Our lab and the field hospital want to trial a remote-controlled delivery trolley for the isolation rooms. It should take medicine, meals and samples to patients while staff steer it from the next room. We'll build about 20 a year in and around our own workshop and keep changing them, so parts and shop time should stay under €1,500 each.

It carries 20 kg: 12 on a lower shelf, 5 on top and 3 in a drawer that must stay shut on the ramp. Top and shelf each take a 400 x 300 mm meal tray, with the top somewhere between 700 and 950 mm high. With the drawer shut, everything has to stay within 650 mm wide and 550 mm long, castors included, because of the airlock. Keep it under 25 kg empty, since we lift it into the van. It should do 0.4 m/s on the level and climb a dry 1 in 12 ramp fully loaded. The temporary floor has no sharp steps, but it can be 10 mm out from one side of the trolley to the other. We need 1.4 hours of driving per charge from 12 V. We already have 2.4 GHz handsets and 14.4 V, 2 A chargers with 5.5 x 2.5 mm plugs.

When the battery is flat, a nurse must be able to push it by hand without tools. The driving gear also has to come off with one hand tool, so that the trolley can be washed and used as a normal one. It gets wiped and mopped around, not hosed. There must be a stop button on it, and pressing that has to stop it within 0.3 m on the level. It must also stop by itself if the radio drops out.

The designer's answer:

**What the ward asks of the wheels**

I plan on 18 kg empty. Adding up the pieces gives nearer 20.5 kg, so I size the drive for 40.5 kg loaded, or 397 N. A 1 in 12 ramp takes 33 N and rolling about 12 N, so the wheels must push 45 N. The hard part is grip, because the trolley must also work without its drive.

**A trolley that stays a trolley**

Powering two of the four corner wheels would put about 200 N of trolley and goods on the driven pair. But taking the drive off would then leave a trolley on two castors. I keep four castors and clamp a low two-wheeled unit under the shelf. The price is that the payload adds no grip.

A unit bolted rigidly to the shelf would hang its wheels in the air over a 10 mm hollow. So the unit trails from a pivot and is pressed down by a spring.

**Grip from weight and a low pivot**

The lower pivot is 23.5 mm above the floor and 149 mm ahead of the axle. Each newton of push therefore changes the wheel load by only 23.5/149 = 0.16 N. A trailing arm hinged at shelf height, 213.5 mm up and 140 mm ahead, would change it by 1.5 N. At a friction of 0.6 it would push only 108 x 0.6/(1 + 0.6 x 1.5) = 34 N in reverse, too little to back up the ramp.

The wheels carry about 108 N. The spring gives 2.2 N/mm x 19 mm = 42 N, and the unit's weight gives the rest. More spring would unload the castors of an empty trolley, so weight does most of the work. The 2.2 kg lead battery lies behind the axle, 249 mm from the pivot, and adds 2.2 x 9.81 x 249/149 = 36 N. A 0.9 kg lithium pack would add 15 N and raise the friction needed on the ramp from 0.39 to 0.47. Lead is also cheaper and suits the chargers.

**One link, three pivots**

A 15 mm aluminium 6061 link hangs from a clevis under the shelf. The spring pushes its rear arm up against a rubber bump stop. Above 42 x 140/190 = 31 N of forward pull, the link starts to swing, and after 2 degrees it meets a stop finger.

A lengthwise hitch pin lets the unit roll by 3.5 degrees either way. Over the 204 mm track that is 12 mm between the wheels. Two steel struts reach down from the hitch, outside the hull, to the lower pivot.

Once the castors trail, the nose reaches furthest forward, so it meets a wall first. The rest of the loaded trolley, about 35 kg at 0.45 m/s, brings 3.5 J. The bump stop, at a constant 50 N/mm, then sees √(2 x 50 x 3,500) = about 600 N, and the lower pivot about 400 N. If one 18 x 4 mm strut takes it all, it bends at 400 x 100/216 = 185 MPa. S355 allows that; mild steel would leave little margin.

**Motors that are also the brakes**

The ramp needs 45/2 x 0.05 = 1.1 N m a wheel. Bought 12 V worm gear motors give 1.4 N m steadily and 1.8 at their current limit. On 100 mm wheels, 100 rpm gives 0.52 m/s, which the controller holds to 0.45. Planetary motors would waste less current but need two separate brakes. The worms lock themselves, and that saving decides it at this price.

To start a turn on the spot I estimate about 5 N m. The motors offer 2 x 1.8/0.05 x 0.102 = 7.3 N m, and the grip 108 x 0.6 x 0.102 = 6.6 N m.

**Pushing by hand, and taking the drive off**

Locked worms cannot be pushed, so a rocking foot pedal at the back lifts the unit's tail by a ramp and roller. The tyres then stand about 11 mm off the floor. Past the ramp's crest, the load holds the pedal down.

The coupling hangs from a 4 mm steel saddle under the shelf. Two lips hook over the rear rim, and a milled jaw with one M6 screw grips the front rim. That screw frees everything.

**Trolley and drawer**

Frame and panels are stainless 304, which takes wiping without paint. Legs and frame are 20 mm square tube, welded and polished, with the leg tops capped against water. Side panels and drawer box are 0.6 mm sheet to save weight.

The drawer opens 175 mm on partial-extension slides 250 mm long. Slides of 300 mm would open it 210 mm. With the front castors under their legs, I estimate that 39 N on the drawer's front would then lift the rear castors when shelf and top are empty, and a resting arm can do that. So the front castors also stand 30 mm ahead of their legs, on short bars welded to them, and set screws shut the threads left free in the legs.

The 39 N at 245 mm make 9.6 N m. Opening 35 mm less keeps 47 N of drawer and goods further back, which adds 1.6 N m. The castors carry 122 N in this state, so 30 mm adds 3.7 N m. The lever shrinks to 180 mm, and the drawer's front bears (9.6 + 1.6 + 3.7)/0.18, or about 80 N. The price is that 145 mm of the drawer stays in the case. A falling latch keeps it shut on the ramp, and a fingertip lifts it.

**Twenty a year**

No piece justifies a mould or press tool. Most are laser cut and folded, sawn from stock, or cut from plate. Only the jaw, clevis and hitch block are milled; pins, sleeves and hubs are turned. The control panel is printed in nylon, which gives it ribs under the stop button and lets the aerial lie behind it. Hull and cover are 2 mm aluminium 5052. Cover holes are 5.2 mm for M4 screws, to absorb folding scatter.

**Power and stopping**

The 7 Ah battery feeds one board through a 10 A fuse. Using half its charge at an estimated mean of 2.5 A gives 7 x 0.5/2.5 = 1.4 hours. The stop button feeds the motor relay's coil. The controller brakes evenly in 0.4 s, and the relay then drops out without its help. Lost radio starts the same stop. Plugs carrying 12 V to the panel differ from the 5 V signal plugs. No cable crosses a joint.

**Building and servicing**

The trolley is welded first, then the drawer is fitted. Hull, motors, board, cover and battery make the unit; yoke, link and saddle join it on the bench. The empty trolley is turned over and the drive clamped on. The spring loads only when the trolley stands on its wheels. The battery lifts out under its own lid, held by four thumb screws.

**Check against the brief**

- Payload 20 kg, split 12/5/3: to be tested. The drive is sized for it.
- Trays: met. The shelf has 440 x 315 mm between its legs, and the top is larger.
- Top height: met, 825 mm.
- Size: met, 582 mm wide with both brake pedals swung outward, 476 mm long with them swung forward.
- Mass: 18 kg planned, 20.5 kg by adding up the pieces; both meet 25 kg. To be weighed.
- Speed: met by calculation, 0.45 m/s.
- Dry ramp: 45 N needed, 56 N steady from the motors; it needs a friction of 0.39. To be tested.
- Uneven floor: met at the drive wheels, 12 mm between them. The rigid frame may then stand on three castors, and must be tried there loaded.
- 1.4 hours: to be tested.
- 12 V, handsets and chargers: met, with a receiver bought to match the handsets.
- Drawer shut on the ramp: met by the latch, which holds back 47/12 = 4 N.
- Stop: met by calculation, 0.45 x 0.4/2 = 0.09 m on dry level floor. If the controller hangs, 0.52 x 0.4 = 0.21 m pass before the relay drops out, plus a skid of about 0.08 m at a friction of 0.6. That leaves hardly any margin, so it must be tested, and the relay's delay cut if the sum exceeds 0.3 m. The radio time-out is to be tested.
- Hand pushing and removal with one tool: met. The pedal lifts the tyres 11 mm, and a 5 mm hex key frees the jaw. To take the drive off, the trolley is emptied and turned over.
- Wiping and mopping: rubber closes the joints of lid and panel; to be tested.
- €1,500: not costed; parts and shop time must be added up before release. Worm motors as brakes, the lead battery and tool-free processes serve it.

Weak spots, open until changed, tested or agreed by the buyer, who is still to be asked:

- A wet ramp with full load is beyond its grip, and so is steering across a ramp. It could slide into someone, so a yellow notice on the drawer's front forbids driving it there in the wet, or turning it on the slope. Two more come with each trolley, and must be up at both ends of the ramp before release. The buyer must say whether the ban can be kept; if not, the ramp needs a non-slip covering and side rails.
- With half of the castors' 289 N on the front pair, a 5 mm lip would need 145 x 0.75 = 109 N from standstill, more than it has. Airlock and ramp must be checked for one, and any found wedged.
- A full-speed collision with full load brings the saddle to about 212 of its 235 MPa. That margin isn't shown: 600 N would press the stop's 23 mm of rubber by 12 mm, where it stiffens. The sum needs its real load curve, and perhaps a thicker saddle.
- Nobody may lean on the open drawer. I estimate that 80 N on its front lifts the rear castors when shelf and top are empty. A resting arm stays below that, but someone who leans on it doesn't, so before release the drawer must open less or the front castors stand further ahead, and the open drawer of a real trolley must pass a load test.
- The strut eyes clear the floor by only 13.5 mm.
- The stop finger overlaps the link by 2.5 mm, so its corner may bed in.
- The thin lower guard rails will bend if someone stands on them.
- The latch works by gravity, so the drawer must be held when the trolley is turned over.

design.py (build123d, millimetres) builds the pieces and their assembly, and ends with product, the parts list, where each made piece names the folder of its shop programs. Its other words: bodies: what moves as one, the first standing still; joins: how the copies of a body hold; joints: a tree, each at 0 in the pose drawn; stops: copies that meet at the end of a range; rolls: how it runs on the floor; springs: their two ends; cables: drawn only; order: each copy with the way it comes from, and how far; show: about six seconds of the product at work; set: formed after fitting; along: threaded on before the wire is fixed; carries: the load of its use; yearly: how many are made in a year; spec: the ratings, loads, sizes and flows of such a product; drives: what moves each axis; tools: tool points with their payload; unit: two parts of one bought reducer or screw. Part 1 of 3:

FILE: design.py
"""A stainless hospital trolley, and the radio-controlled drive unit that is clamped under its shelf. The drawer faces -y."""
import math

from build123d import *


# ---- Trolley ----
WIDTH, DEPTH, TOP_Z = 500, 375, 825  # worktop
SHEET, THIN, SHEET_R = 1, 0.8, 1  # stainless gauges and their inside bend radius
TUBE, TUBE_R = 20, 2
LEG_WALL, FRAME_WALL, WRAP_T, VENT = 1.2, 1, 0.6, 3
CASE_H, TOP_LIP = 162, 20
LEG_X, LEG_Y, LEG_Z = 230, 167.5, 77  # a leg's middle, and its lower end
INSERT, INSERT_H, INSERT_R = 17, 15, 0.2
CAP, CAP_R = 17.4, 0.8  # shuts a leg's top
SHELF_Z, RIM_H, HEM = 240, 25, 7
BRACE_W, BRACE_H, BRACE_LIP, BRACE_X = 30, 12, 12, 120
RAIL_D, RAIL_R, RAIL_UP, RAIL_IN, RAIL_POST_D, RAIL_CHAMFER = 6, 9, 50, 6, 8, 1
LOW_RAIL_D, LOW_RAIL_Z = 5, 320
FRONT_H, FRONT_LIP, FRONT_GAP, DRAWER_Z = 100, 14, 1.5, 736  # DRAWER_Z: the drawer's middle
BOX_D, BOX_H, BOX_T, BOX_HEM = 320, 70, 0.6, 6  # light, since it overhangs the front castors when it is out
HANDLE_D, HANDLE_W, HANDLE_OUT, HANDLE_R = 6, 120, 40, 9
BACKING = (140, 20, 2)  # strip behind the handle
NOTICE, NOTICE_X = (110, 60, 0.5), -150  # label on the drawer's front, beside the handle
WELD_GAP = 0.1
HANDLE_SLOT = (7, HANDLE_D + 2 * WELD_GAP)  # for each leg of the handle: long enough for the scatter of its bends, and narrow to keep it level

FRONT_Y = -DEPTH / 2
CASE_Z = TOP_Z - CASE_H
FRAME_W, FRAME_D, FRAME_H = WIDTH - 4 * SHEET, DEPTH - 2 * SHEET, CASE_H - SHEET
OPENING_W, SIDE_RAIL_L = FRAME_W - 2 * TUBE, FRAME_D - 2 * TUBE
FRAME_X, FRAME_Y = (FRAME_W - TUBE) / 2, FRONT_Y + FRAME_D / 2
LEG_L = CASE_Z - LEG_Z
RIM_X, RIM_Y, RIM_Z = LEG_X + TUBE / 2, LEG_Y + TUBE / 2, SHELF_Z + RIM_H
HEM_W = 2 * (SHEET + SHEET_R)
RAIL_X, RAIL_Y = WIDTH / 2 - RAIL_IN, DEPTH / 2 - RAIL_IN
RAIL_CUT = RAIL_R * (1 - math.cos(math.radians(45)))  # the rear posts stand under the middle of the bends
RAIL_POST_L = RAIL_UP - RAIL_D / 2

# Ball slides 35 x 250, partial extension: nearly half of the drawer stays in the case, so that a resting arm doesn't tip the trolley
SLIDE_H, SLIDE_DH, SLIDE_L, SLIDE_DEEP, SLIDE_T, SLIDE_TRAVEL = 35, 26.6, 250, 10, 1.2, 175
SLIDE_BALL, SLIDE_TRACK, SLIDE_HOLE, SLIDE_Y = 4, 5.8, 4.3, -170
SLIDE_CX, SLIDE_DX = (37, 133, 197), (35, 125, 215)  # rivet holes, back from the front end
RIVET_D, RIVET_HOLE = 4, 4.1
BOX_W = OPENING_W - 2 * SLIDE_DEEP
BOX_Y = FRONT_Y + THIN + BOX_D / 2

# The drawer's latch falls into a slot in the lip of its front. A fingertip in the gap lifts it by its nose
LATCH_X, LATCH_Y, LATCH_Z, LATCH_T, LATCH_EYE, LATCH_SWING = 165, -150, 785, 5, 7, 9
LATCH_TOOTH = [(-18, 2.5), (-28, 2.5), (-28, -2.5), (-29, -2.5), (-34, 2), (-37.5, 11)]  # from the hinge: throat, hook, tip and lead-in; the hook pulls in line with the hinge
LATCH_HORN, LATCH_SLOT, LATCH_PLAY, LATCH_BORE = (6, 27), (10, 6.7), 1, 5.1
LATCH_SCREW = (5, 6, 4, 8, 3, 2, 9, 4, 2.5)  # shoulder screw: shoulder and its length, thread and its length, neck and its length, head and its height, key
LATCH_RAIL = (FRONT_Y + TUBE - LATCH_Y, TOP_Z - SHEET - TUBE - LATCH_Z)  # back and underside of the rail over the drawer, from the hinge
LATCH_TOP = round((LATCH_RAIL[1] + LATCH_TOOTH[-1][0] * math.sin(math.radians(LATCH_SWING))) / math.cos(math.radians(LATCH_SWING)), 1)
LUG_X = LATCH_X + LATCH_SCREW[1] / 2

# Stem castors, M10 x 15
CASTOR_D, CASTOR_W, CASTOR_HUB, CASTOR_AXLE, CASTOR_T, CASTOR_TRAIL = 50, 20, 24, 6, 2, 15
CASTOR_STEM, CASTOR_STEM_L, CASTOR_HEX, CASTOR_HEX_H, CASTOR_KING = 10, 15, 17, 6, 12
CASTOR_CUP, CASTOR_CROWN, CASTOR_RACE_H, FORK_LEG, FORK_EYE = 42, 48, 8, 34, 8
PEDAL_L, PEDAL_W, PEDAL_TREAD, PEDAL_UP, PEDAL_SWING = 80, 18, 22, 11, 15
TREAD_CROWN, TREAD_EDGE_R = 2.5, 1.5  # a crowned tread scrubs little when it swivels
CASTOR_TURN = 15
CASTOR_AHEAD, LEG_PLUG_L = 30, 12  # the front castors stand ahead of their legs, to steady the trolley when the drawer is out; the nose still meets a wall first
CASTOR_AXLE_Z = CASTOR_D / 2 - LEG_Z

# ---- Drive unit ----
UNIT_W, DECK_Z, KNEE_Y, NOSE_Y, SLOPE, NOSE_H, SKIRT = 240, 120, -187, -241, 10, 22, 18
LID_Y, LID_GAP, COVER_LIP, STERN_GAP = 10, 2, 16, 1.5  # the battery's lid begins at LID_Y
SEAL_W, SEAL_H, SEAL_LIP, SEAL_PRESS = 16, 2, 4, 0.7  # T-section over the lid's joint
GAUGE, GAUGE_R = 2, 2  # hull and cover sheet and its inside bend radius
SEAM_X, SEAM, PANEL_W, PANEL_Y, PANEL_T, PANEL_GAP, STRIP_W = 72, 2, 86, -200, 3, 1.6, 4
STOP_X, POWER_X, BUTTON_Y = -24, 14, -219
LAMP_X, LAMP_Y = -33.5, -203  # the red warning lamp, at the panel's rear edge
CORNER_H, CORNER_D, CORNER_OUT, CORNER_SCREW_Y = 16, 8, 2, -226
CORNER_TONGUE = (26, 22, 12)
BUFFER_D, BUFFER_H, BUFFER_Y = 12, 6, -211
HULL_W, HULL_Z, HULL_FLANGE, HULL_GAP, FLANGE_Y, STERN_Y = 160, 29.5, 19, 0.4, -144, 151
GLACIS_Y, GLACIS, BOW_Y, BOW_Z = -200, 55, -231, 102  # the hull's sloping front and the wall above it
HEEL_Y, RAKE = 128, 30  # behind the battery the floor slopes up to the stern, which sinks twice as far as the wheels
COVER_SCREW_X, COVER_SCREW_YS, LID_SCREW_YS = 90, (-80, -8), (32, 130)
COVER_HOLE = 5.2  # wide enough for the scatter of the hull's bends
PANEL_SCREW_XS, PANEL_SCREW_Z, PILLAR_W, PILOT = (2, 37), 94, 10, 2.3
WEB_T, WEB_GAP, WEB_FOOT, WEB_FOOT_Y, STOP_SEAT = 5, 26, 10, -191, 6  # two webs carry a foot's weight from the stop button into the hull
PLATE_T, PLATE_R = 4, 5  # saddle, struts and lift pedal, and the inside bend radius
PLATE_W, PLATE_Z, PLATE_REAR_Y, PLATE_KNEE_Y, APRON, APRON_L, APRON_R = 171, 134, -160, -183, 25, 13.5, 4
# Under the top plate a steel bar joins two struts, which reach down through the cover, outside the hull
YOKE_W, YOKE_T, YOKE_SINK, STRUT_W, STRUT_EYE, STRUT_SLOT = 20, 8, 11.2, 18, 10, 9

SLOPE_L = (KNEE_Y - NOSE_Y) / math.cos(math.radians(SLOPE))
NOSE_Z = DECK_Z - (KNEE_Y - NOSE_Y) * math.tan(math.radians(SLOPE))
HULL_IN, HULL_TOP, FLOOR_Z, TAIL_Y = HULL_W / 2 - GAUGE, DECK_Z - GAUGE, HULL_Z + GAUGE, STERN_Y + STERN_GAP + GAUGE
GAUGE_BEND, PLATE_BEND = GAUGE + GAUGE_R, PLATE_T + PLATE_R
CORNER_W = UNIT_W / 2 - SEAM_X - SEAM / 2
CORNER_X = (UNIT_W - CORNER_W) / 2
STRUT_X = PLATE_W / 2 - PLATE_T  # its inner face
YOKE_Y, YOKE_Z = PLATE_REAR_Y - YOKE_W / 2, PLATE_Z - GAUGE  # the bar's middle and top

# Wheel drives; from the shaft in the gear motor's mounting face, x runs forward, y down and z outward
# With 20 kg a wheel needs 0.3 N m to roll, 0.6 to speed up, 1.1 on a ramp of 1 in 12 and 1.2 to start a turn on the spot.
WHEEL_D, WHEEL_W, TRACK, AXLE_Y = 100, 20, 204, -20
GEARBOX, GEARBOX_END, GEARBOX_UNDER, GEARBOX_FOOT, GEARBOX_FOOT_D = (68, 60, 42), 22, 18, 4, 9
WORM_OFF, CAN_D, CAN_L, ENCODER_D, ENCODER_L = 21, 42, 66, 36, 14
MOTOR_SCREWS = [(x, y) for x in (-16, 40) for y in (10, -34)]
MOTOR_BOSS, MOTOR_BOSS_H, MOTOR_TAP = 20, 4, 8
SHAFT_D, SHAFT_L, SHAFT_FLAT, SHAFT_FLAT_L, SHAFT_LEAD = 10, 28, 9, 18, 0.4
HUB_D, HUB_T, HUB_PILOT, HUB_PILOT_L, HUB_PILOT_PLAY, HUB_PCD = 34, 12, 16, 3.5, 0.04, 25
RIM_D, RIM_BORE, RIM_WEB, TYRE_R = 82, 76, 4, 5
AXLE_Z, WHEEL_MIDDLE = WHEEL_D / 2, TRACK / 2 - HULL_IN
HUB_FACE = WHEEL_MIDDLE - RIM_WEB / 2
HUB_START, HUB_SET_Z = HUB_FACE - HUB_T, HUB_FACE - HUB_T / 2
HUB_SCREWS = [(HUB_PCD / 2 * math.cos(math.radians(a)), HUB_PCD / 2 * math.sin(math.radians(a))) for a in range(45, 360, 90)]
CAN_X, CAN_Z = GEARBOX[0] - GEARBOX_END, -GEARBOX_FOOT - GEARBOX[2] / 2
BALL_D, BALL_CUP, BALL_CUP_H, BALL_CUP_R, BALL_PLAY = 12, 18, 9.5, 2.2, 0.1  # ball castor with a plain cup, low enough to pass under the pedal's ramp
BALL_RIM, BALL_RIM_T, BALL_LIP, BALL_OUT = 22, 2, 2.5, 6.5  # below its seat
BALL_CLEAR = 34  # off the floor: it lets the wheels drop by 15, and lands before the trolley rears by 5 degrees
ANGLE_W, ANGLE_FOOT, ANGLE_BACK, ANGLE_HOLE = 40, 30, 20, 18  # castor bracket and battery stops
BALL_Y, BALL_SEAT_Z = STERN_Y + ANGLE_HOLE, BALL_CLEAR + BALL_OUT

# Electrics
BATTERY, BATTERY_PLAY, FINGER_ROOM = (151, 94, 65), 1, 22  # 12 V 7 Ah, on its side behind the axle, where its weight gives the wheels their grip; a hand takes it by front and back
TAB_X, TAB_PITCH, TAB_OUT, TAB_W, TAB_L, TAB_T = 62, 45, 5, 6.3, 10, 0.8  # 6.3 mm tabs
RECEPTACLE = (16, 4, 9)
PAD, BATTERY_PAD_X, BATTERY_PAD_Y = (50, 20, 4), 48, 30
FOAM = (140, 70, 25)  # polyurethane, under the lid: squeezed by 30%, it holds the battery down
BOARD, BOARD_Y, BOARD_UP, BOARD_HOLE = (170, 60, 1.6), -80, 12, 3.2  # it lies between the motors, its +x toward the stern and its +y to the left
BOARD_SCREWS = [*[(x, y) for x in (-65, 0) for y in (-25, 25)], (70, 0)]
XH, VH, XT = (12.4, 5.8, 7, 10), (8, 8.6, 9, 16), (10.2, 5.2, 10, 18)  # JST XH 4, JST VH 2, XT30: length, width, height, height when plugged
XH5, PH = (14.9, *XH[1:]), (9.9, 4.5, 6, 8)  # JST XH 5, JST PH 4: the leads of buttons and lamps carry 12 V, and their plugs differ from each other and from those of the 5 V leads
PINS = {XH: (2.5, 0.95), XH5: (2.5, 0.95), PH: (2, 0.75), VH: (3.96, 1.7), XT: (5, 1.8)}  # pitch, hole
SOCKET_WALL, SOCKET_FLOOR, SOCKET_KEY, PLUG_GRIP = 0.8, 2, 2, 0.04
SOCKETS = {  # kind, place on the board, and what the pins carry; pin 1 lies toward the nose
    "battery": (XT, (49, 12), ("GND", "VBAT")),
    "charge": (VH, (58, 23), ("GND", "CHARGE")),
    "panel": (XH5, (-48.75, 24), ("STOP", "+12V", "SWITCHED", "FUSED", None)),
    "lamps": (PH, (-77, 24), ("GND", "WARN", "GND", "+12V")),
    "receiver": (XH, (-50, -24), ("GND", "+5V", "STEER", "THROTTLE")),
    "left motor": (VH, (12, 23), ("LEFT_OUT1", "LEFT_OUT2")),
    "right motor": (VH, (12, -23), ("RIGHT_OUT1", "RIGHT_OUT2")),
    "left encoder": (XH, (-32, 24), ("GND", "+5V", "LEFT_A", "LEFT_B")),
    "right encoder": (XH, (-32, -24), ("GND", "+5V", "RIGHT_A", "RIGHT_B"))}
STOP_PINS, POWER_PINS = (1, 2), (3, 4)  # of the panel's socket: the relay's coil, and the supply of coil and logic
WARN_PINS, ON_PINS = (1, 2), (3, 4)  # of the lamps' socket: the red lamp, and the one in the power button
RECEIVER, RECEIVER_AT = (11, 35, 22), (-204, 88)
FUSE, FUSE_CAP, FUSE_X, FUSE_Z = (18, 13, 30), 16, -15, 81  # on the battery's front beside the plus tab, with its cap under the lid
CHARGE_D, CHARGE_L, CHARGE_Y, CHARGE_Z = 12, 14, -197, 66  # in the left wall, under the fender
STOP_D, STOP_HEAD, STOP_DEEP, STOP_TRAVEL = 16, 26, 24, 2.5
POWER_D, POWER_HEAD, POWER_DEEP, POWER_TRAVEL = 12, 14, 18, 1.5
LED_D, LED_H, LED_FLANGE, LED_LEADS, LED_PITCH = 3, 5.2, (3.8, 1), 4, 2.5
SOLDER_TAG = 5
BATTERY_Y, BATTERY_Z = STERN_Y - GAUGE - FINGER_ROOM - BATTERY[1] / 2, FLOOR_Z + PAD[2]
BOARD_Z, FUSE_Y = HULL_Z + BOARD_UP, BATTERY_Y - (BATTERY[1] + FUSE[1]) / 2

# ---- Coupling ----
# The unit trails from a pivot under its floor, so a newton of pull changes the load on its wheels by only 0.16 N.
PIVOT_BAR, PIVOT_TAP, LOWER_SWING = 12, (5, 12, 15), 6.5  # the wheels rise by 17, and fall by 15 before the tail lands
UPPER_Y, UPPER_SWING = -160, 2
LINK_T, LINK_CHAMFER, EYE_R = 15, 0.4, 10
ARM_ROOT, ARM_UNDER, ARM_CRANK = 14, 24, (105, 6)  # its end is cranked down under the bump stop
LINK_KNEE, LINK_FOOT, LINK_FOOT_H = 34, 20, 18
LIMIT_Y, LIMIT_HOLE, LIMIT_SWING = -70, 7, 2.5  # a nut under the arm stops it once the finger has given by half a degree
BUMP_D, BUMP_H, BUMP_PLATE, BUMP_BUSH, BUMP_TAP = 20, 25, 2, 9.4, 6  # 50 N/mm between arm and saddle: it gives when the nose meets a wall
CLEVIS_W, CLEVIS_D, CLEVIS_H, CLEVIS_FLOOR, CLEVIS_PITCH, CLEVIS_PLAY, CLEVIS_CHAMFER = 38, 20, 19, 8, 28, 0.8, 0.4
PIN_D, PIN_PLAY, PIN_HEAD, PIN_HEAD_H, PIN_TAIL, PIN_LEAD = 8, 0.04, 12, 2, 3.5, 0.8
CLIP_GROOVE, CLIP_D, CLIP_T = 6, 12, 0.7  # DIN 6799 6
BUSH, WIDE_BUSH, BUSH_T, BUSH_PRESS = (8, 10, 10, 15), (10, 12, 7, 18), 1, 0.04  # bore, outside, length, flange
SLEEVE_HEAD, SLEEVE_HEAD_H, SLEEVE_L = 16, 2, 8  # journals of the lower pivot
BLOCK_L, BLOCK_H, BLOCK_FLOOR, BLOCK_R, BLOCK_CHAMFER, BLOCK_Y = 30, 31, 25, 5, 1, -166  # the hitch on the top plate
HITCH_UP, HITCH_SWING, HITCH_PLAY, HITCH_GAP, HITCH_HEAD = 11, 3.5, 0.2, 2, 14
HITCH_LOCK_Y, HITCH_LOCK_UP, HITCH_GROOVE, HITCH_GROOVE_R = -171, 7.7, 7, 4.5  # a cross pin lies in the groove of the hitch pin
# The spring and the unit's weight put 108 N on the wheels; more would unload the castors of the empty trolley. Its seat is screwed up or down to set this, from 95 to 121 N.
SPRING_D, SPRING_WIRE, SPRING_COILS, SPRING_PRELOAD = 34, 2.5, 5, 19  # 2.2 N/mm, 42 N as fitted
SEAT_D, SEAT_T, SEAT_LEAD, SEAT_SINK, SEAT_SINK_D, SEAT_SET = 38, 4, 1.5, 4, 12, 6
SEAT_SPIGOT, SEAT_H, HOLDER_GRIP, HOLDER_H = 28.5, 12, 0.3, 11  # the spring stands loose on its seat, and is wound tight onto its holder under the arm
KEEPER_W, KEEPER_EAR, KEEPER_GAP = 12, 12, 0.6
SADDLE_LEFT, SADDLE_RIGHT, SADDLE_UP, SADDLE_DOWN = -25, 42, 262, 200
SADDLE_NECK_Y, SADDLE_WIDE_Y = -120, 145
SADDLE_PADS, PAD_SQUEEZE = [(8, -135), (-40, 158), (40, 158)], 0.5
UPRIGHT, UPRIGHT_T, UPRIGHT_X, UPRIGHT_Z, UPRIGHT_PLAY = 25, 3, 45, 284, 3
UPRIGHT_HOLE_X, UPRIGHT_HOLE_ZS, HOOK_Z = 15, (7, 18), 276
LIP_W, LIP_T, LIP_REACH, LIP_SET = 20, 1.5, 12, 2  # a lip on each upright hooks over the rear rim; its slot sets it 2 up or down
JAW_W, JAW_LIP, JAW_TOP, JAW_FRONT, JAW_LIP_H, JAW_FRONT_H = 34, 5, 6, 6, 12, 17
JAW_PLAY, JAW_CHAMFER, JAW_SCREW_X, JAW_SCREW_DOWN, JAW_NOSE_H = 0.5, 0.5, 22, 10, 4
FINGER = [(-26, 262), (-26, 246), (-17, 246), (-11, 184), (-5, 184), (1, 224), (5, 246), (5, 262)]
FINGER_T, FINGER_STUD_XS, FINGER_STUD_Z = 6, (-19, -2), 254
# To push the trolley by hand, a foot rocks the pedal at its back: a ramp on the pedal lifts the unit's tail, and the tyres stand 11 off the floor
LIFT_Z, LIFT_SWING, LIFT_TILT, LIFT_BORE, LIFT_SPACER = 212, 52, 4.6, 8.1, (24, 5.4)  # LIFT_TILT: of the unit, on the ramp's crest
LIFT_BROW, LIFT_WAIST, LIFT_HORN = 14, 26, (45, 65)
LIFT_TREAD_X, LIFT_TREAD_W, LIFT_TREAD_L, LIFT_TREAD_R, LIFT_DROP, LIFT_RELIEF = 75, 35, 50, 6, 60, 4
LIFT_RAMP = [(13, 133.5), (30, 118), (48.5, 102), (58, 108)]  # swing and radius of tip, middle, crest and pocket; past the crest the load keeps the pedal on its stop
LIFT_BACK = [(13, 134.5), (38, 130), (61, 124)]
ROLLER_D, ROLLER_L, ROLLER_Z, ROLLER_WASHER = 14, 29.7, 90, (6.4, 18, 1.6)
LIFT_SCREW, ROLLER_SCREW = ((8, length, 6, 11, 4.6, 2.6, 13, 5.5, 4) for length in (10, 30))  # shoulder screws ISO 7379
LIFT_SCREW_HOLE, WAVE = 6.2, (8.4, 16, 0.5)
NUT_H, THIN_NUT_H = 5.2, 3  # M6

SADDLE_Z = SHELF_Z - PAD[2] + PAD_SQUEEZE - PLATE_T  # underside
LOWER_Y, LOWER_Z, UPPER_Z, HITCH_Z = PLATE_REAR_Y - STRUT_W / 2, HULL_Z - PIVOT_BAR / 2, SADDLE_Z - CLEVIS_H, PLATE_Z + HITCH_UP
CLEVIS_GAP = LINK_T + 2 * BUSH_T + CLEVIS_PLAY
BLOCK_GAP = round(LINK_T / math.cos(math.radians(HITCH_SWING)) + 2 * (BLOCK_H - HITCH_UP) * math.tan(math.radians(HITCH_SWING)), 1)  # the ears beside it stop the link
FOOT_Y = BLOCK_Y + BLOCK_L / 2 + BUSH_T + HITCH_PLAY  # front face of the link's foot
HITCH_L = FOOT_Y + LINK_FOOT - (BLOCK_Y - BLOCK_L / 2)
HITCH_GROOVE_Z = FOOT_Y + LINK_FOOT - HITCH_LOCK_Y
SEAT_Z = DECK_Z + 2 * THIN_NUT_H + SEAT_SET
SPRING_Z = SEAT_Z + SEAT_T
SPRING_L = UPPER_Z - ARM_UNDER - SEAT_T - SPRING_Z
HOLDER_SPIGOT = SPRING_D - 2 * SPRING_WIRE + HOLDER_GRIP
ARM_L, ARM_TOP = AXLE_Y - UPPER_Y, CLEVIS_H - BUMP_H
LIMIT_Z = UPPER_Z - ARM_ROOT - round((LIMIT_Y - UPPER_Y) * math.tan(math.radians(LIMIT_SWING)), 1)
FINGER_Y = -RIM_Y - PLATE_T  # its rear face
JAW_NOSE = HEM_W - SHEET  # reaches under the hem to the rim's wall
JAW_GAP = HEM_W + PLATE_T + JAW_PLAY  # from the nose to the front leg: it passes over hem and saddle
KEEPER_X = -CLEVIS_W / 2 - PIN_HEAD_H - KEEPER_GAP  # the ear's inner face
KEEPER_EDGE = KEEPER_X - SHEET - SHEET_R
UPRIGHT_L, UPRIGHT_Y = UPRIGHT_Z - SADDLE_DOWN, RIM_Y + UPRIGHT_PLAY
LIFT_Y, ROLLER_Y = UPRIGHT_Y - 2 * PLATE_T - LIFT_SPACER[1], STERN_Y + ROLLER_WASHER[2]  # their front faces


def lean(forward, down):
    """Angle from plumb of a tangent to the link's upper eye through this point."""
    return math.degrees(math.atan2(forward, down) - math.asin(EYE_R / math.hypot(forward, down)))


LINK_LEAN = lean(UPPER_Y - FINGER_Y, UPPER_Z - min(z for _, z in FINGER)) - UPPER_SWING  # of its front edge, which swings against the finger's tip

# Metric threads: pitch, clearance hole, and the hole of a clinch nut
PITCH = {3: 0.5, 4: 0.7, 5: 0.8, 6: 1, 10: 1.5}
CLEAR = {3: 3.4, 4: 4.5, 5: 5.5, 6: 6.6}
CLINCH_HOLE, STANDOFF_D = {4: 5.4, 6: 8.7}, 4.2
CLEVIS_TAP = (5, 9.2, 10.5)  # thread, its depth, depth of the drilled hole

UP = (Align.CENTER, Align.CENTER, Align.MIN)
DOWN = (Align.CENTER, Align.CENTER, Align.MAX)
SIDES = (-1, 1)
NOSE = Plane((0, KNEE_Y, DECK_Z), x_dir=(1, 0, 0), z_dir=(0, -math.sin(math.radians(SLOPE)), math.cos(math.radians(SLOPE))))  # the sloping top of the nose


def on_nose(y):
    """The y in the nose's plane of what lies at y in plan."""
    return (y - KNEE_Y) / math.cos(math.radians(SLOPE))


def toward(point, length, angle):
    return point[0] + length * math.cos(math.radians(angle)), point[1] + length * math.sin(math.radians(angle))


def bent(points, t, r):
    """Section of a sheet t thick, bent with inside radius r. The points run along one face, with the metal on their left."""
    corners = [Vector(*p) for p in points]
    ways = [(b - a).normalized() for a, b in zip(corners, corners[1:])]
    lefts = [Vector(-w.Y, w.X) for w in ways]
    with BuildSketch() as section:
        with BuildLine():
            for depth in (0, t):
                here = corners[0] + lefts[0] * depth
                for k, corner in enumerate(corners[1:-1]):
                    turn = math.atan2(ways[k].cross(ways[k + 1]).Z, ways[k].dot(ways[k + 1]))
                    radius = r + t if turn > 0 else r
                    back = radius * abs(math.tan(turn / 2))
                    start, end = corner - ways[k] * back + lefts[k] * depth, corner + ways[k + 1] * back + lefts[k + 1] * depth
                    if (start - here).length > 1e-6:
                        Line(here, start)
                    TangentArc(start, end, tangent=ways[k])
                    here = end
                Line(here, corners[-1] + lefts[-1] * depth)
            Line(corners[0], corners[0] + lefts[0] * t)
            Line(corners[-1], corners[-1] + lefts[-1] * t)
        make_face()
    return section.sketch


def tray(width, depth, height, t, r):
    """A sheet with four walls folded up from z = 0, and a relief at each corner."""
    bend = r + t
    with BuildPart() as part:
        for plane, across, along in ((Plane.XZ, width, depth), (Plane.YZ, depth, width)):
            extrude(plane * bent([(-across / 2, height), (-across / 2, 0), (across / 2, 0), (across / 2, height)], t, r), amount=along / 2 - bend, both=True)
        with Locations((0, 0, bend + t)):
            with GridLocations(width - t, 0, 2, 1):
                Box(t, depth - 2 * t, height - bend - t, align=UP)
            with GridLocations(0, depth - t, 1, 2):
                Box(width - 2 * t - 0.4, t, height - bend - t, align=UP)
    return part.part


def blind_thread(d, thread, depth):
    """A tapped hole down from z = 0, with the drill's point."""
    core = (d - PITCH[d]) / 2
    with BuildPart() as hole:
        with BuildSketch(Plane.XZ):
            Polygon((0, 0), (0, -depth - core * math.tan(math.radians(31))), (core, -depth), (core, -thread), (d / 2, -thread), (d / 2, 0), align=None)
        revolve(axis=Axis.Z)
    return hole.part


def square_tube(length, wall):
    with BuildPart() as tube:
        with BuildSketch(Plane.YZ):
            RectangleRounded(TUBE, TUBE, TUBE_R)
            RectangleRounded(TUBE - 2 * wall, TUBE - 2 * wall, TUBE_R - wall, mode=Mode.SUBTRACT)
        extrude(amount=length / 2, both=True)
    return tube.part


def rod(d, length):
    with BuildPart() as part:
        Cylinder(d / 2, length, align=UP)
    return part.part


def bent_rod(d, width, reach, radius):
    """A U of rod: its ends lie on y = 0, its back at y = reach."""
    with BuildPart() as part:
        with BuildLine():
            FilletPolyline((-width / 2, 0), (-width / 2, reach), (width / 2, reach), (width / 2, 0), radius=radius)
        with BuildSketch(Plane.XZ):
            with Locations((-width / 2, 0)):
                Circle(d / 2)
        sweep()
    return part.part


# ---- Trolley ----

def make_leg():
    return square_tube(LEG_L, LEG_WALL)


def make_leg_insert():
    with BuildPart() as insert:
        Box(INSERT, INSERT, INSERT_H, align=UP)
        fillet(insert.edges().filter_by(Axis.Z), INSERT_R)
        Hole(CASTOR_STEM / 2)
    return insert.part


def make_leg_cap():
    """Welded in flush, so that no wash water gets into the leg"""
    with BuildPart() as cap:
        with BuildSketch():
            RectangleRounded(CAP, CAP, CAP_R)
        extrude(amount=SHEET)
    return cap.part


def make_castor_foot():
    """Welded to the front of a front leg; the origin is the castor's seat"""
    with BuildPart() as foot:
        with Locations((0, (CASTOR_AHEAD - TUBE) / 2, 0)):
            Box(TUBE, CASTOR_AHEAD, INSERT_H, align=UP)
        fillet(foot.edges().filter_by(Axis.Z).group_by(Axis.Y)[0], 3)
        Hole(CASTOR_STEM / 2)
    return foot.part


def make_cross_rail(length=FRAME_W):
    with BuildPart() as rail:
        add(square_tube(length + TUBE, FRAME_WALL))
        for s in SIDES:  # mitres; the long side is +y
            split(bisect_by=Plane((s * (length - TUBE) / 2, 0, 0), z_dir=(s, -1, 0)), keep=Keep.BOTTOM)
    return rail.part


def make_case_post():
    with BuildPart() as post:
        add(make_cross_rail(FRAME_H))
        with Locations((FRAME_H / 4, 0, TUBE / 2)):
            Hole(VENT / 2, TUBE / 2)  # vents the welded frame
    return post.part


def make_side_rail():
    with BuildPart() as rail:
        add(square_tube(SIDE_RAIL_L, FRAME_WALL))
        with Locations((0, 0, TUBE / 2)):
            Hole(VENT / 2, TUBE / 2)
    return rail.part


RUNNER_HOLES = [FRAME_Y - SLIDE_Y - back for back in SLIDE_CX]


def make_runner_rail():
    with BuildPart() as rail:
        add(square_tube(SIDE_RAIL_L, FRAME_WALL))
        with Locations(*[(x, 0, TUBE / 2) for x in RUNNER_HOLES]):
            Hole(RIVET_HOLE / 2, TUBE / 2)
    return rail.part


def make_case_wrap():
    x, front, rear = FRAME_W / 2 + WRAP_T, FRONT_Y + TUBE_R, FRONT_Y + FRAME_D + WRAP_T
    with BuildPart() as wrap:
        extrude(bent([(x, front), (x, rear), (-x, rear), (-x, front)], WRAP_T, SHEET_R), amount=FRAME_H - 2 * SHEET_R, dir=(0, 0, 1))
    return wrap.part


def make_worktop():
    """Drawn upside down. Its front edge lies on the frame and has no lip."""
    with BuildPart() as top:
        add(tray(WIDTH, DEPTH, TOP_LIP, SHEET, SHEET_R))
        split(bisect_by=Plane((0, FRONT_Y + TUBE_R, 0), z_dir=(0, 1, 0)))
    return top.part


def make_shelf():
    with BuildPart() as shelf:
        for plane, half, between in ((Plane.XZ, RIM_X, RIM_Y), (Plane.YZ, RIM_Y, RIM_X)):
            rim = [(half, 0), (half, RIM_H), (half - HEM_W, RIM_H), (half - HEM_W, RIM_H - HEM)]
            extrude(plane * bent([(-u, v) for u, v in rim[::-1]] + rim, SHEET, SHEET_R), amount=between - TUBE - WELD_GAP, both=True)
    return shelf.part


def make_brace():
    """Hat section, spot welded under shelf and worktop"""
    half = [(BRACE_W / 2, -BRACE_H + SHEET), (BRACE_W / 2, 0), (BRACE_W / 2 + BRACE_LIP, 0)]
    with BuildPart() as brace:
        extrude(Plane.XZ * bent(half[::-1] + [(-u, v) for u, v in half], SHEET, SHEET_R), amount=SIDE_RAIL_L / 2 - WELD_GAP, both=True)
    return brace.part


TOP_RAIL_REACH = 2 * RAIL_Y + RAIL_POST_D / 2


def make_top_rail():
    with BuildPart() as rail:
        add(bent_rod(RAIL_D, 2 * RAIL_X, TOP_RAIL_REACH, RAIL_R))
        chamfer(rail.edges().group_by(Axis.Y)[0], RAIL_CHAMFER)
    return rail.part


def make_rail_post():
    return rod(RAIL_POST_D, RAIL_POST_L)


def make_rear_guard():
    return rod(LOW_RAIL_D, 2 * LEG_X - TUBE)


def make_side_guard():
    return rod(LOW_RAIL_D, 2 * LEG_Y - TUBE)


def make_keeper_lug():
    """Welded behind the rail over the drawer; the origin is the latch's hinge"""
    back, foot, top = LATCH_RAIL[0], LATCH_RAIL[1] + TUBE_R, LATCH_RAIL[1] + TUBE - TUBE_R
    with BuildPart() as lug:
        with BuildSketch():
            with BuildLine():
                ahead, behind = toward((0, 0), LATCH_EYE, 210), toward((0, 0), LATCH_EYE, 25)
                Polyline(behind, (back + LATCH_EYE, top), (back, top), (back, foot), ahead)
                ThreePointArc(ahead, (0, -LATCH_EYE), behind)
            make_face()
            Circle(LATCH_SCREW[2] / 2, mode=Mode.SUBTRACT)
        extrude(amount=LATCH_T)
    return lug.part


def make_drawer_latch():
    """The origin is its hinge. Its horn rests against the back of the rail; lifted, its nose meets the rail's underside."""
    back, (horn_w, horn_h) = LATCH_RAIL[0], LATCH_HORN
    with BuildPart() as latch:
        with BuildSketch() as outline:
            with BuildLine():
                ahead, behind = toward((0, 0), LATCH_EYE, 240), toward((0, 0), LATCH_EYE, 37)
                Polyline(ahead, *LATCH_TOOTH, (LATCH_TOOTH[-1][0], LATCH_TOP), (back, LATCH_TOP), (back, horn_h), (back + horn_w, horn_h), behind)
                ThreePointArc(behind, (LATCH_EYE, 0), ahead)
            make_face()
            fillet([*outline.vertices().group_by(Axis.Y)[-1], outline.vertices().sort_by_distance((back, LATCH_TOP, 0))[0]], 2)
            Circle(LATCH_BORE / 2, mode=Mode.SUBTRACT)
        extrude(amount=LATCH_T)
    return latch.part


def make_drawer_box():
    """Sides and back are hemmed outward; the drawer's front covers the fourth edge"""
    bend, fold = SHEET_R + BOX_T, 2 * SHEET_R
    with BuildPart() as box:
        add(tray(BOX_W, BOX_D, BOX_H - bend, BOX_T, SHEET_R))
        for plane, half, along in ((Plane.XZ, BOX_W / 2, BOX_D / 2), (Plane.XZ.rotated((0, 0, 180)), BOX_W / 2, BOX_D / 2), (Plane.YZ, BOX_D / 2, BOX_W / 2)):
            hem = [(half, BOX_H / 2), (half, BOX_H - BOX_T), (half + fold, BOX_H - BOX_T), (half + fold, BOX_H - BOX_HEM)]
            extrude(plane * bent(hem, BOX_T, SHEET_R), amount=along - BOX_T - (0.2 if plane == Plane.YZ else 0), both=True)
        with BuildSketch(Plane.YZ):
            with Locations(*[(SLIDE_Y + back - BOX_Y, BOX_H / 2) for back in SLIDE_DX]):
                Circle(RIVET_HOLE / 2)
        extrude(amount=BOX_W, both=True, mode=Mode.SUBTRACT)
        with BuildSketch(Plane.XZ.offset(BOX_D / 2)):
            with Locations((0, BOX_H / 2)), GridLocations(HANDLE_W, 0, 2, 1):
                SlotOverall(*HANDLE_SLOT)
        extrude(amount=-BOX_T, mode=Mode.SUBTRACT)
    return box.part


def make_drawer_front():
    with BuildPart() as front:
        add(tray(OPENING_W - 2 * FRONT_GAP, FRONT_H, FRONT_LIP, THIN, SHEET_R))
        with BuildSketch():
            with GridLocations(HANDLE_W, 0, 2, 1):
                SlotOverall(*HANDLE_SLOT)
        extrude(amount=THIN, mode=Mode.SUBTRACT)
        with Locations((LATCH_X, -FRONT_H / 2, LATCH_Y + LATCH_TOOTH[1][0] + LATCH_PLAY - FRONT_Y)):  # in the upper lip
            Box(LATCH_SLOT[0], 2 * THIN, LATCH_SLOT[1], align=DOWN, mode=Mode.SUBTRACT)
    return front.part


HANDLE_IN = THIN + BOX_T + BACKING[2]


def make_handle():
    return bent_rod(HANDLE_D, HANDLE_W, HANDLE_OUT + HANDLE_IN, HANDLE_R)


def make_handle_backing():
    """The handle is welded into it from behind"""
    with BuildPart() as strip:
        with BuildSketch():
            RectangleRounded(*BACKING[:2], 3)
            with GridLocations(HANDLE_W, 0, 2, 1):
                SlotOverall(*HANDLE_SLOT, mode=Mode.SUBTRACT)
        extrude(amount=BACKING[2])
    return strip.part


def make_notice():
    with BuildPart() as notice:
        with BuildSketch():
            RectangleRounded(*NOTICE[:2], 4)
        extrude(amount=NOTICE[2])
    return notice.part


def slide_channel(height, web, lip, turned, back, front):
    low = min(web, lip)
    with BuildPart() as rail:
        with BuildSketch(Plane.YZ.offset(back)):
            with Locations((0, low)):
                Rectangle(height, abs(lip - web), align=(Align.CENTER, Align.MIN))
            with Locations((0, low + (SLIDE_T if web < lip else -SLIDE_T))):
                Rectangle(height - 2 * SLIDE_T - 2 * turned, abs(lip - web), align=(Align.CENTER, Align.MIN), mode=Mode.SUBTRACT)
            with Locations((0, (web + lip) / 2)):
                Rectangle(height - 2 * SLIDE_T, abs(lip - web) - 2 * SLIDE_T, mode=Mode.SUBTRACT)
        extrude(amount=front - back)
        fillet(rail.edges().filter_by(Axis.X).group_by(Axis.Z)[0 if web < lip else -1], SLIDE_T)
    return rail.part


def ball_rows(x):
    return [Location((x, s * (SLIDE_H + SLIDE_DH - 2 * SLIDE_T) / 4, SLIDE_TRACK), (0, 90, 0)) for s in SIDES]


def make_cabinet_rail():
    with BuildPart() as rail:
        add(slide_channel(SLIDE_H, 0, SLIDE_DEEP - 0.8, 1.5, -SLIDE_L, 0))
        with Locations(*ball_rows(-SLIDE_L / 2)):
            Cylinder(SLIDE_BALL / 2, SLIDE_L + 1, mode=Mode.SUBTRACT)
        with Locations(*ball_rows(-0.14 * SLIDE_L)):
            Cylinder(SLIDE_BALL / 2, 0.25 * SLIDE_L)
        with Locations((-SLIDE_L + SLIDE_T / 2, 0, 0)):
            Box(SLIDE_T, SLIDE_H / 3, SLIDE_DEEP - 2, align=UP)  # rear stop
        with Locations(*[(-x, 0, SLIDE_T) for x in SLIDE_CX]):
            Hole(SLIDE_HOLE / 2)
    return rail.part


def make_drawer_rail():
    with BuildPart() as rail:
        add(slide_channel(SLIDE_DH, SLIDE_DEEP, 3.2, 0, 3 - SLIDE_L, 0))
        with Locations(*ball_rows(-SLIDE_L / 2)):
            Cylinder(SLIDE_BALL / 2 + 0.05, SLIDE_L + 1, mode=Mode.SUBTRACT)
        with Locations(*[(-x, 0, SLIDE_DEEP) for x in SLIDE_DX]):
            Hole(SLIDE_HOLE / 2)
    return rail.part


def make_rivet(grip):
    """Blind rivet 4 x 6, as set."""
    r = RIVET_D / 2
    with BuildPart() as rivet:
        with BuildSketch(Plane.XZ):
            Polygon((0, 1.5), (0, -grip - 4), (r, -grip - 4), (2.9, -grip - 1.6), (2.9, -grip), (r, -grip), (r, 0), (4.2, 0), (4.2, 0.6), (r, 1.5), align=None)
        revolve(axis=Axis.Z)
    return rivet.part


CROWN_TOP = -CASTOR_HEX_H - CASTOR_RACE_H - 0.2
CASTOR_AXLE_AT = Location((CASTOR_TRAIL, 0, CASTOR_AXLE_Z), (-90, 0, 0))  # z along the axle, toward the pedal
FORK_HALF = CASTOR_HUB / 2 + CASTOR_T


def make_castor_head():
    with BuildPart() as head:
        with Locations((0, 0, -CASTOR_HEX_H)):
            Cylinder(CASTOR_CUP / 2, CASTOR_RACE_H, align=DOWN)
        fillet(head.edges().sort_by(Axis.Z)[-1], 5)
        with BuildSketch():
            RegularPolygon(CASTOR_HEX / 2, 6, major_radius=False)
        extrude(amount=-CASTOR_HEX_H)
        Cylinder(CASTOR_KING / 2, CASTOR_RACE_H - CROWN_TOP + 2.2, align=DOWN)
        with Locations((0, 0, CROWN_TOP - CASTOR_RACE_H - 0.2)):
            Cylinder(CASTOR_KING / 2 + 2.5, 2, align=DOWN)  # the king pin's riveted end
        Cylinder(CASTOR_STEM / 2, CASTOR_STEM_L, align=UP)
        chamfer(head.edges().sort_by(Axis.Z)[-1], 1)
    return head.part


def make_castor_fork():
    with BuildPart() as fork:
        with Locations((0, 0, CROWN_TOP)):
            Cylinder(CASTOR_CROWN / 2, CASTOR_RACE_H, align=DOWN)
        fillet(fork.edges().sort_by(Axis.Z)[-1], 2.5)
        Hole(CASTOR_KING / 2 + 0.1)
        for s in SIDES:
            with BuildSketch(Plane.XZ.offset(s * (FORK_HALF - CASTOR_T / 2))):
                with BuildLine():
                    toe, heel = (toward((CASTOR_TRAIL, CASTOR_AXLE_Z), FORK_EYE, a) for a in (215, 0))
                    Polyline(heel, (FORK_LEG / 2, CROWN_TOP - CASTOR_T), (-FORK_LEG / 2, CROWN_TOP - CASTOR_T), (-FORK_LEG / 2, CROWN_TOP - CASTOR_RACE_H), toe)
                    ThreePointArc(toe, (CASTOR_TRAIL, CASTOR_AXLE_Z - FORK_EYE), heel)
                make_face()
            extrude(amount=CASTOR_T / 2, both=True)
        with Locations(CASTOR_AXLE_AT):
            with Locations((0, 0, -FORK_HALF)):
                Cylinder(CASTOR_AXLE / 2, 2 * FORK_HALF + CASTOR_T + 1, align=UP)
                Cylinder(5, 2.5, align=DOWN)
            with Locations((0, 0, FORK_HALF + CASTOR_T + 0.4)):
                Cylinder(5, 2.5, align=UP)
    return fork.part


def make_castor_wheel():
    with BuildPart() as wheel:
        with BuildSketch(Plane.YZ.offset(CASTOR_TRAIL)) as section:
            with BuildLine():
                half, shoulder = CASTOR_W / 2, CASTOR_AXLE_Z + CASTOR_D / 2 - TREAD_CROWN
                Polyline((half, shoulder), (half, CASTOR_AXLE_Z), (-half, CASTOR_AXLE_Z), (-half, shoulder))
                ThreePointArc((-half, shoulder), (0, shoulder + TREAD_CROWN), (half, shoulder))
            make_face()
            fillet(section.vertices().group_by(Axis.Y)[-1], TREAD_EDGE_R)
        revolve(axis=Axis(CASTOR_AXLE_AT.position, (0, 1, 0)))
        with Locations(CASTOR_AXLE_AT):
            Cylinder(0.37 * CASTOR_D, CASTOR_W, mode=Mode.SUBTRACT)
            Cylinder(0.37 * CASTOR_D, CASTOR_W / 2)
            Cylinder(1.15 * CASTOR_AXLE, CASTOR_HUB - 0.4)
            Cylinder(CASTOR_AXLE / 2 + 0.1, CASTOR_HUB, mode=Mode.SUBTRACT)
    return wheel.part


def make_brake_pedal():
    """Rocks on the axle: one tread cams the fork's leg onto the wheel, the other frees it."""
    inner, tread_z = FORK_HALF + 0.2, CASTOR_AXLE_Z + PEDAL_UP
    with BuildPart() as pedal:
        with BuildSketch(Plane.XZ.offset(-inner)):
            with Locations((CASTOR_TRAIL, CASTOR_AXLE_Z)):
                Polygon((-PEDAL_L / 2, PEDAL_UP), (-PEDAL_L / 2, PEDAL_UP - 4), (-8, -9), (8, -9), (PEDAL_L / 2, PEDAL_UP - 4), (PEDAL_L / 2, PEDAL_UP), align=None)
                Circle(CASTOR_AXLE / 2 + 0.1, mode=Mode.SUBTRACT)
        extrude(amount=-CASTOR_T)
        with BuildSketch(Plane.XY.offset(tread_z)) as treads:
            with Locations((CASTOR_TRAIL, inner + PEDAL_W / 2)), GridLocations(PEDAL_L - PEDAL_TREAD, 0, 2, 1):
                Rectangle(PEDAL_TREAD, PEDAL_W)
            fillet(treads.vertices().group_by(Axis.Y)[-1], 7)
        extrude(amount=-CASTOR_T)
    return pedal.part


# ---- Coupling ----

def make_saddle():
    """Lies under the shelf."""
    top, stern, wide = SADDLE_Z + PLATE_T, UPRIGHT_Y - PLATE_T, UPRIGHT_X + UPRIGHT
    with BuildPart() as saddle:
        extrude(Plane.YZ * bent([(FINGER_Y, SADDLE_UP), (FINGER_Y, SADDLE_Z), (stern, SADDLE_Z), (stern, SADDLE_DOWN)], PLATE_T, PLATE_R), amount=wide, both=True)
        with BuildSketch():
            Polygon((SADDLE_LEFT, -DEPTH), (SADDLE_RIGHT, -DEPTH), (SADDLE_RIGHT, SADDLE_NECK_Y), (wide, SADDLE_WIDE_Y), (wide, DEPTH), (-wide, DEPTH), (-wide, SADDLE_WIDE_Y), (SADDLE_LEFT, SADDLE_NECK_Y), align=None)
        extrude(amount=2 * top, mode=Mode.INTERSECT)
        with Locations((0, UPPER_Y, top)), GridLocations(CLEVIS_PITCH, 0, 2, 1):
            Hole(CLEAR[5] / 2, PLATE_T)
        with Locations((0, LIMIT_Y, top)):
            Hole(5 / 2, PLATE_T)
        with Locations(*[Location((x, FINGER_Y, FINGER_STUD_Z), (90, 0, 0)) for x in FINGER_STUD_XS]):
            Hole(4 / 2, PLATE_T)  # for flush clinch studs
        with Locations(*[Location((x, UPRIGHT_Y, z), (-90, 0, 0)) for x, z in UPRIGHT_SCREWS]):
            Hole(4 / 2, PLATE_T)
        with Locations(Location((0, UPRIGHT_Y, LIFT_Z), (-90, 0, 0))):
            Hole(LIFT_SCREW_HOLE / 2, PLATE_T)
    return saddle.part

UPRIGHT_SCREWS = [(s * (UPRIGHT_X + UPRIGHT_HOLE_X), SADDLE_DOWN + z) for s in SIDES for z in UPRIGHT_HOLE_ZS]


def make_right_upright():
    with BuildPart() as upright:
        with BuildSketch():
            Rectangle(UPRIGHT, UPRIGHT_T, align=Align.MIN)
            Rectangle(UPRIGHT_T, UPRIGHT, align=Align.MIN)
        extrude(amount=UPRIGHT_L)
        with Locations(*[Location((UPRIGHT_HOLE_X, 0, z), (90, 0, 0)) for z in UPRIGHT_HOLE_ZS]):
            Hole(CLEAR[4] / 2)
        with Locations(Location((UPRIGHT_HOLE_X, 0, HOOK_Z - SADDLE_DOWN), (90, 0, 0))):
            Hole(CLEAR[5] / 2)
    return upright.part


def make_left_upright():
    with BuildPart() as upright:
        add(make_right_upright())
        mirror(about=Plane.YZ, mode=Mode.REPLACE)
    return upright.part


def make_hook_lip():
    """Set once to the height of the rim, it stays on its upright: the saddle is hooked over the rear rim and swung up at the front."""
    with BuildPart() as lip:
        extrude(Plane.YZ * bent([(-LIP_REACH, 0), (0, 0), (0, UPRIGHT_Z - RIM_Z)], LIP_T, LIP_T), amount=LIP_W / 2, both=True)
        fillet(lip.edges().filter_by(Axis.Z).group_by(Axis.Y)[0] + lip.edges().filter_by(Axis.Y).group_by(Axis.Z)[-1], 3)
        with BuildSketch(Plane.XZ):
            with Locations((0, HOOK_Z - RIM_Z)):
                SlotCenterToCenter(2 * LIP_SET, CLEAR[5], rotation=90)
        extrude(amount=LIP_T, mode=Mode.SUBTRACT)
    return lip.part


def make_lift_pedal():
    """A rocker, drawn level about its hinge: the right tread lifts the unit, the left one sets it down. Its horns stop on the saddle"""
    half, inner, outer, edge = LIFT_SWING / 2, LIFT_TREAD_X, LIFT_TREAD_X + LIFT_TREAD_W, PLATE_BEND + LIFT_RELIEF - LIFT_DROP
    ramp, back = ([toward((0, 0), radius, swing - half - 90) for swing, radius in points] for points in (LIFT_RAMP, LIFT_BACK))
    shoulder = [*[toward(toward((0, 0), x, -half), SADDLE_Z - LIFT_Z, 90 - half) for x in LIFT_HORN], (outer, edge + 2 * LIFT_RELIEF), (outer, edge)]
    throat = (edge * ramp[3][0] / ramp[3][1], edge)
    with BuildPart() as pedal:
        with BuildSketch(Plane.XZ) as plate:
            with BuildLine():
                Polyline(ramp[2], ramp[3], throat, (0, -LIFT_WAIST), (-inner, edge), *[(-x, z) for x, z in shoulder[::-1]], (0, LIFT_BROW), *shoulder, (inner - 2 * LIFT_RELIEF, edge), back[2])
                ThreePointArc(*back[::-1])
                Line(back[0], ramp[0])
                ThreePointArc(*ramp[:3])
            make_face()
            fillet([plate.vertices().sort_by_distance((*corner, 0))[0] for corner in (ramp[2], ramp[3], back[2], (0, -LIFT_WAIST), (0, LIFT_BROW))], ROLLER_D / 2 - 2)
            Circle(LIFT_BORE / 2, mode=Mode.SUBTRACT)
        extrude(amount=-PLATE_T)
        for s in SIDES:
            extrude(Plane.YZ.offset(s * (inner + outer) / 2) * bent([(0, edge), (0, -LIFT_DROP), (LIFT_TREAD_L, -LIFT_DROP)], PLATE_T, PLATE_R), amount=LIFT_TREAD_W / 2, both=True)
        fillet(pedal.edges().filter_by(Axis.Z).group_by(Axis.Y)[-1], LIFT_TREAD_R)
    return pedal.part


def make_lift_spacer():
    """It leaves the wave washer just its room on the screw's shoulder"""
    return ring(LIFT_BORE, *LIFT_SPACER)


def make_tail_roller():
    """Long enough to stay on the pedal's ramp as the unit tilts"""
    return ring(LIFT_BORE, ROLLER_D, ROLLER_L)


JAW_SCREW_OFF = JAW_SCREW_X - (SADDLE_RIGHT - JAW_W / 2)


def make_clamp_jaw():
    """Its nose bears on the rim's wall at y = 0, under the hem and in line with the screw; its back lies on the rim's top at z = 0."""
    front, throat, back, nose_top = -JAW_GAP - JAW_FRONT, JAW_NOSE + JAW_PLAY, JAW_NOSE + JAW_PLAY + JAW_LIP, JAW_NOSE_H - JAW_LIP_H
    with BuildPart() as jaw:
        with BuildSketch(Plane.YZ):
            Polygon((throat, 0), (throat, nose_top), (0, nose_top), (0, -JAW_LIP_H), (back, -JAW_LIP_H), (back, JAW_TOP), (front, JAW_TOP), (front, -JAW_FRONT_H), (-JAW_GAP, -JAW_FRONT_H), (-JAW_GAP, 0), align=None)
        extrude(amount=JAW_W / 2, both=True)
        fillet(jaw.edges().filter_by(Axis.Z).filter_by(lambda e: not -JAW_GAP - 1 < e.center().Y < throat + 1), 1.5)
        chamfer(jaw.faces().sort_by(Axis.Z)[-1].edges(), JAW_CHAMFER)
        with Locations(Location((JAW_SCREW_OFF, front, -JAW_SCREW_DOWN), (90, 0, 0))):
            Hole(6 / 2, JAW_FRONT)
    return jaw.part


def make_stop_finger():
    with BuildPart() as finger:
        with BuildSketch() as outline:
            Polygon(*FINGER, align=None)
            fillet([v for v in outline.vertices() if v.Y > FINGER[3][1]], 2)
            with Locations(*[(x, FINGER_STUD_Z) for x in FINGER_STUD_XS]):
                Circle(CLEAR[4] / 2, mode=Mode.SUBTRACT)
        extrude(amount=FINGER_T)
    return finger.part


def make_clevis():
    with BuildPart() as clevis:
        with BuildSketch(Plane.YZ):
            Rectangle(CLEVIS_D, CLEVIS_H, align=(Align.CENTER, Align.MIN))
            with Locations((0, CLEVIS_H)):
                Circle(CLEVIS_D / 2)
        extrude(amount=CLEVIS_W / 2, both=True)
        with Locations(*[Location((s * CLEVIS_W / 2, 0, CLEVIS_H), (0, s * 90, 0)) for s in SIDES]):
            CounterSinkHole(BUSH[1] / 2, BUSH[1] / 2 + CLEVIS_CHAMFER, CLEVIS_W / 2, 90)  # H7
        with Locations((0, 0, CLEVIS_FLOOR)):
            Box(CLEVIS_GAP, CLEVIS_D, CLEVIS_H + CLEVIS_D, align=UP, mode=Mode.SUBTRACT)
        with Locations(*[Location((s * CLEVIS_PITCH / 2, 0, 0), (180, 0, 0)) for s in SIDES]):
            add(blind_thread(*CLEVIS_TAP), mode=Mode.SUBTRACT)
    return clevis.part


def make_link():
    """The origin is the upper pivot. The arm lies under the shelf, between spring and bump stop; the foot stands behind the hitch block."""
    flat, end, foot, hitch = ARM_L - SEAT_D / 2, ARM_L + SEAT_D / 2, FOOT_Y - UPPER_Y, HITCH_Z - UPPER_Z
    chin = PLATE_Z + BLOCK_FLOOR + HITCH_GAP - UPPER_Z
    with BuildPart() as link:
        with BuildSketch(Plane.YZ) as outline:
            with BuildLine():
                brow = toward((0, 0), EYE_R, 180 - LINK_LEAN)
                knee = toward(brow, LINK_KNEE + EYE_R * math.sin(math.radians(LINK_LEAN)), 270 - LINK_LEAN)
                heel = (foot + LINK_FOOT, hitch - LINK_FOOT_H / 2)
                Polyline(brow, knee, (BLOCK_Y - BLOCK_L / 2 + BLOCK_R - UPPER_Y, chin), (foot, chin), (foot, heel[1]), heel, (heel[0], heel[1] + LINK_FOOT_H), (EYE_R, -ARM_ROOT),
                         (ARM_CRANK[0], -ARM_ROOT), (flat, -ARM_UNDER), (end, -ARM_UNDER), (end, ARM_TOP), (flat, ARM_TOP), ARM_CRANK, (0, EYE_R))
                TangentArc((0, EYE_R), brow, tangent=(-1, 0))
            make_face()
            fillet(outline.vertices().sort_by_distance((EYE_R, -ARM_ROOT, 0))[0], 12)
            fillet([*outline.vertices().group_by(Axis.X)[-1], outline.vertices().sort_by_distance((foot, chin, 0))[0]], 3)
        extrude(amount=LINK_T / 2, both=True)
        with Locations(*[Location((s * LINK_T / 2, 0, 0), (0, s * 90, 0)) for s in SIDES]):
            CounterSinkHole(PIN_D / 2, PIN_D / 2 + LINK_CHAMFER, LINK_T / 2, 90)  # H7
        with Locations(Location((0, -2 * EYE_R, 0), (90, 0, 0))):
            Hole(4 / 2, 2 * EYE_R)  # a set screw makes the pin turn in the bushes
        with Locations(Location((0, heel[0], hitch), (-90, 0, 0))):
            CounterSinkHole(WIDE_BUSH[0] / 2, WIDE_BUSH[0] / 2 + LINK_CHAMFER, LINK_FOOT, 90)  # H7
        with Locations((0, ARM_L, ARM_TOP)):
            Hole(CLEAR[6] / 2, ARM_TOP + ARM_UNDER)
        with Locations((0, LIMIT_Y - UPPER_Y, EYE_R)):
            Hole(LIMIT_HOLE / 2, EYE_R + ARM_ROOT)
    return link.part


def make_hitch_block():
    """The origin is the middle of its foot. It rocks on the hitch pin, in a bush at each end."""
    with BuildPart() as block:
        with BuildSketch():
            RectangleRounded(CLEVIS_W, BLOCK_L, BLOCK_R)
        extrude(amount=BLOCK_H)
        chamfer(block.faces().sort_by(Axis.Z)[-1].edges(), BLOCK_CHAMFER)
        with Locations((0, 0, BLOCK_FLOOR)):
            Box(BLOCK_GAP, BLOCK_L, BLOCK_H, align=UP, mode=Mode.SUBTRACT)
        with Locations(*[Location((0, s * BLOCK_L / 2, HITCH_UP), (-s * 90, 0, 0)) for s in SIDES]):
            CounterSinkHole(WIDE_BUSH[1] / 2, WIDE_BUSH[1] / 2 + CLEVIS_CHAMFER, BLOCK_L / 2, 90)  # H7
        with Locations(Location((-CLEVIS_W / 2, HITCH_LOCK_Y - BLOCK_Y, HITCH_UP + HITCH_LOCK_UP), (0, -90, 0))):
            CounterSinkHole(PIN_D / 2, PIN_D / 2 + CLEVIS_CHAMFER, CLEVIS_W, 90)
        with Locations(*[Location((s * CLEVIS_PITCH / 2, HITCH_LOCK_Y - BLOCK_Y, 0), (180, 0, 0)) for s in SIDES]):
            add(blind_thread(*CLEVIS_TAP), mode=Mode.SUBTRACT)
    return block.part


def make_hitch_pin():
    """Bonded into the link's foot, with its head behind it"""
    with BuildPart() as pin:
        Cylinder(HITCH_HEAD / 2, PIN_HEAD_H, align=DOWN)
        chamfer(pin.edges().sort_by(Axis.Z)[0], 0.5)
        Cylinder((WIDE_BUSH[0] - PIN_PLAY) / 2, HITCH_L, align=UP)
        chamfer(pin.edges().sort_by(Axis.Z)[-1], PIN_LEAD)
        with Locations((0, 0, HITCH_GROOVE_Z)):
            Torus(HITCH_GROOVE / 2 + HITCH_GROOVE_R, HITCH_GROOVE_R, mode=Mode.SUBTRACT)
    return pin.part


def make_pivot_sleeve():
    """Its end is drawn against the pivot bar"""
    with BuildPart() as sleeve:
        Cylinder((WIDE_BUSH[0] - PIN_PLAY) / 2, SLEEVE_L, align=UP)
        with Locations((0, 0, SLEEVE_L)):
            Cylinder(SLEEVE_HEAD / 2, SLEEVE_HEAD_H, align=UP)
        ends = sleeve.edges().filter_by(GeomType.CIRCLE).sort_by(Axis.Z)
        chamfer([ends[0], ends[-1]], LINK_CHAMFER)
        Hole(CLEAR[5] / 2)
    return sleeve.part


PIN_GROOVE_Z, PIN_GROOVE_W = CLEVIS_W + 0.2, CLIP_T + 0.05


def make_pivot_pin():
    r = (PIN_D - PIN_PLAY) / 2
    with BuildPart() as pin:
        Cylinder(PIN_HEAD / 2, PIN_HEAD_H, align=DOWN)
        chamfer(pin.edges().sort_by(Axis.Z)[0], 0.5)
        Cylinder(r, CLEVIS_W + PIN_TAIL, align=UP)
        chamfer(pin.edges().sort_by(Axis.Z)[-1], PIN_LEAD)
        with BuildSketch(Plane.XY.offset(PIN_GROOVE_Z)):
            Circle(PIN_D)
            Circle(CLIP_GROOVE / 2, mode=Mode.SUBTRACT)
        extrude(amount=PIN_GROOVE_W, mode=Mode.SUBTRACT)
    return pin.part


def make_bush(bore, outside, length, flange):
    with BuildPart() as bush:
        with Locations((0, 0, BUSH_T)):
            Cylinder((outside + BUSH_PRESS) / 2, length, align=DOWN)
        chamfer(bush.edges().sort_by(Axis.Z)[0], 0.5)
        Cylinder(flange / 2, BUSH_T, align=UP)
        Hole(bore / 2)
    return bush.part


def make_spring():
    with BuildPart() as spring:
        Cylinder(SPRING_D / 2, SPRING_L, align=UP)
        Hole(SPRING_D / 2 - SPRING_WIRE)
    return spring.part


def spring_spigot(d, height):
    with BuildPart() as seat:
        Cylinder(SEAT_D / 2, SEAT_T, align=UP)
        Cylinder(d / 2, height, align=UP)
        chamfer(seat.edges().sort_by(Axis.Z)[-1], SEAT_LEAD)
    return seat.part


def make_spring_seat():
    """Turned by its rim on a screw that stands on the cover, and locked by a nut"""
    with BuildPart() as seat:
        add(spring_spigot(SEAT_SPIGOT, SEAT_H))
        Hole(6 / 2)
    return seat.part


def make_spring_holder():
    with BuildPart() as holder:
        add(spring_spigot(HOLDER_SPIGOT, HOLDER_H))
        with Locations((0, 0, HOLDER_H)):
            CounterBoreHole(CLEAR[6] / 2, SEAT_SINK_D / 2, SEAT_SINK)
    return holder.part


def make_bump_plate():
    with BuildPart() as plate:
        Cylinder(BUMP_D / 2, BUMP_PLATE, align=UP)
        Cylinder(BUMP_BUSH / 2, BUMP_TAP + 1, align=UP)
        Cylinder(6 / 2, BUMP_TAP, align=UP, mode=Mode.SUBTRACT)
    return plate.part


def make_bump_stop():
    with BuildPart() as rubber:
        with Locations((0, 0, BUMP_PLATE)):
            Cylinder(BUMP_D / 2, BUMP_H - BUMP_PLATE, align=UP)
        fillet(rubber.edges().sort_by(Axis.Z)[-1], 1.5)
        Cylinder(BUMP_BUSH / 2, BUMP_TAP + 1, align=UP, mode=Mode.SUBTRACT)
    return rubber.part


def make_pad():
    with BuildPart() as pad:
        with BuildSketch():
            RectangleRounded(*PAD[:2], 3)
        extrude(amount=PAD[2])
    return pad.part


def make_foam_block():
    with BuildPart() as block:
        with BuildSketch():
            RectangleRounded(*FOAM[:2], 5)
        extrude(amount=FOAM[2])
    return block.part


APRON_END = toward((PLATE_KNEE_Y, PLATE_Z), APRON_L, 180 + APRON)
KEEPER_SCREW_X = KEEPER_EDGE - KEEPER_W / 2
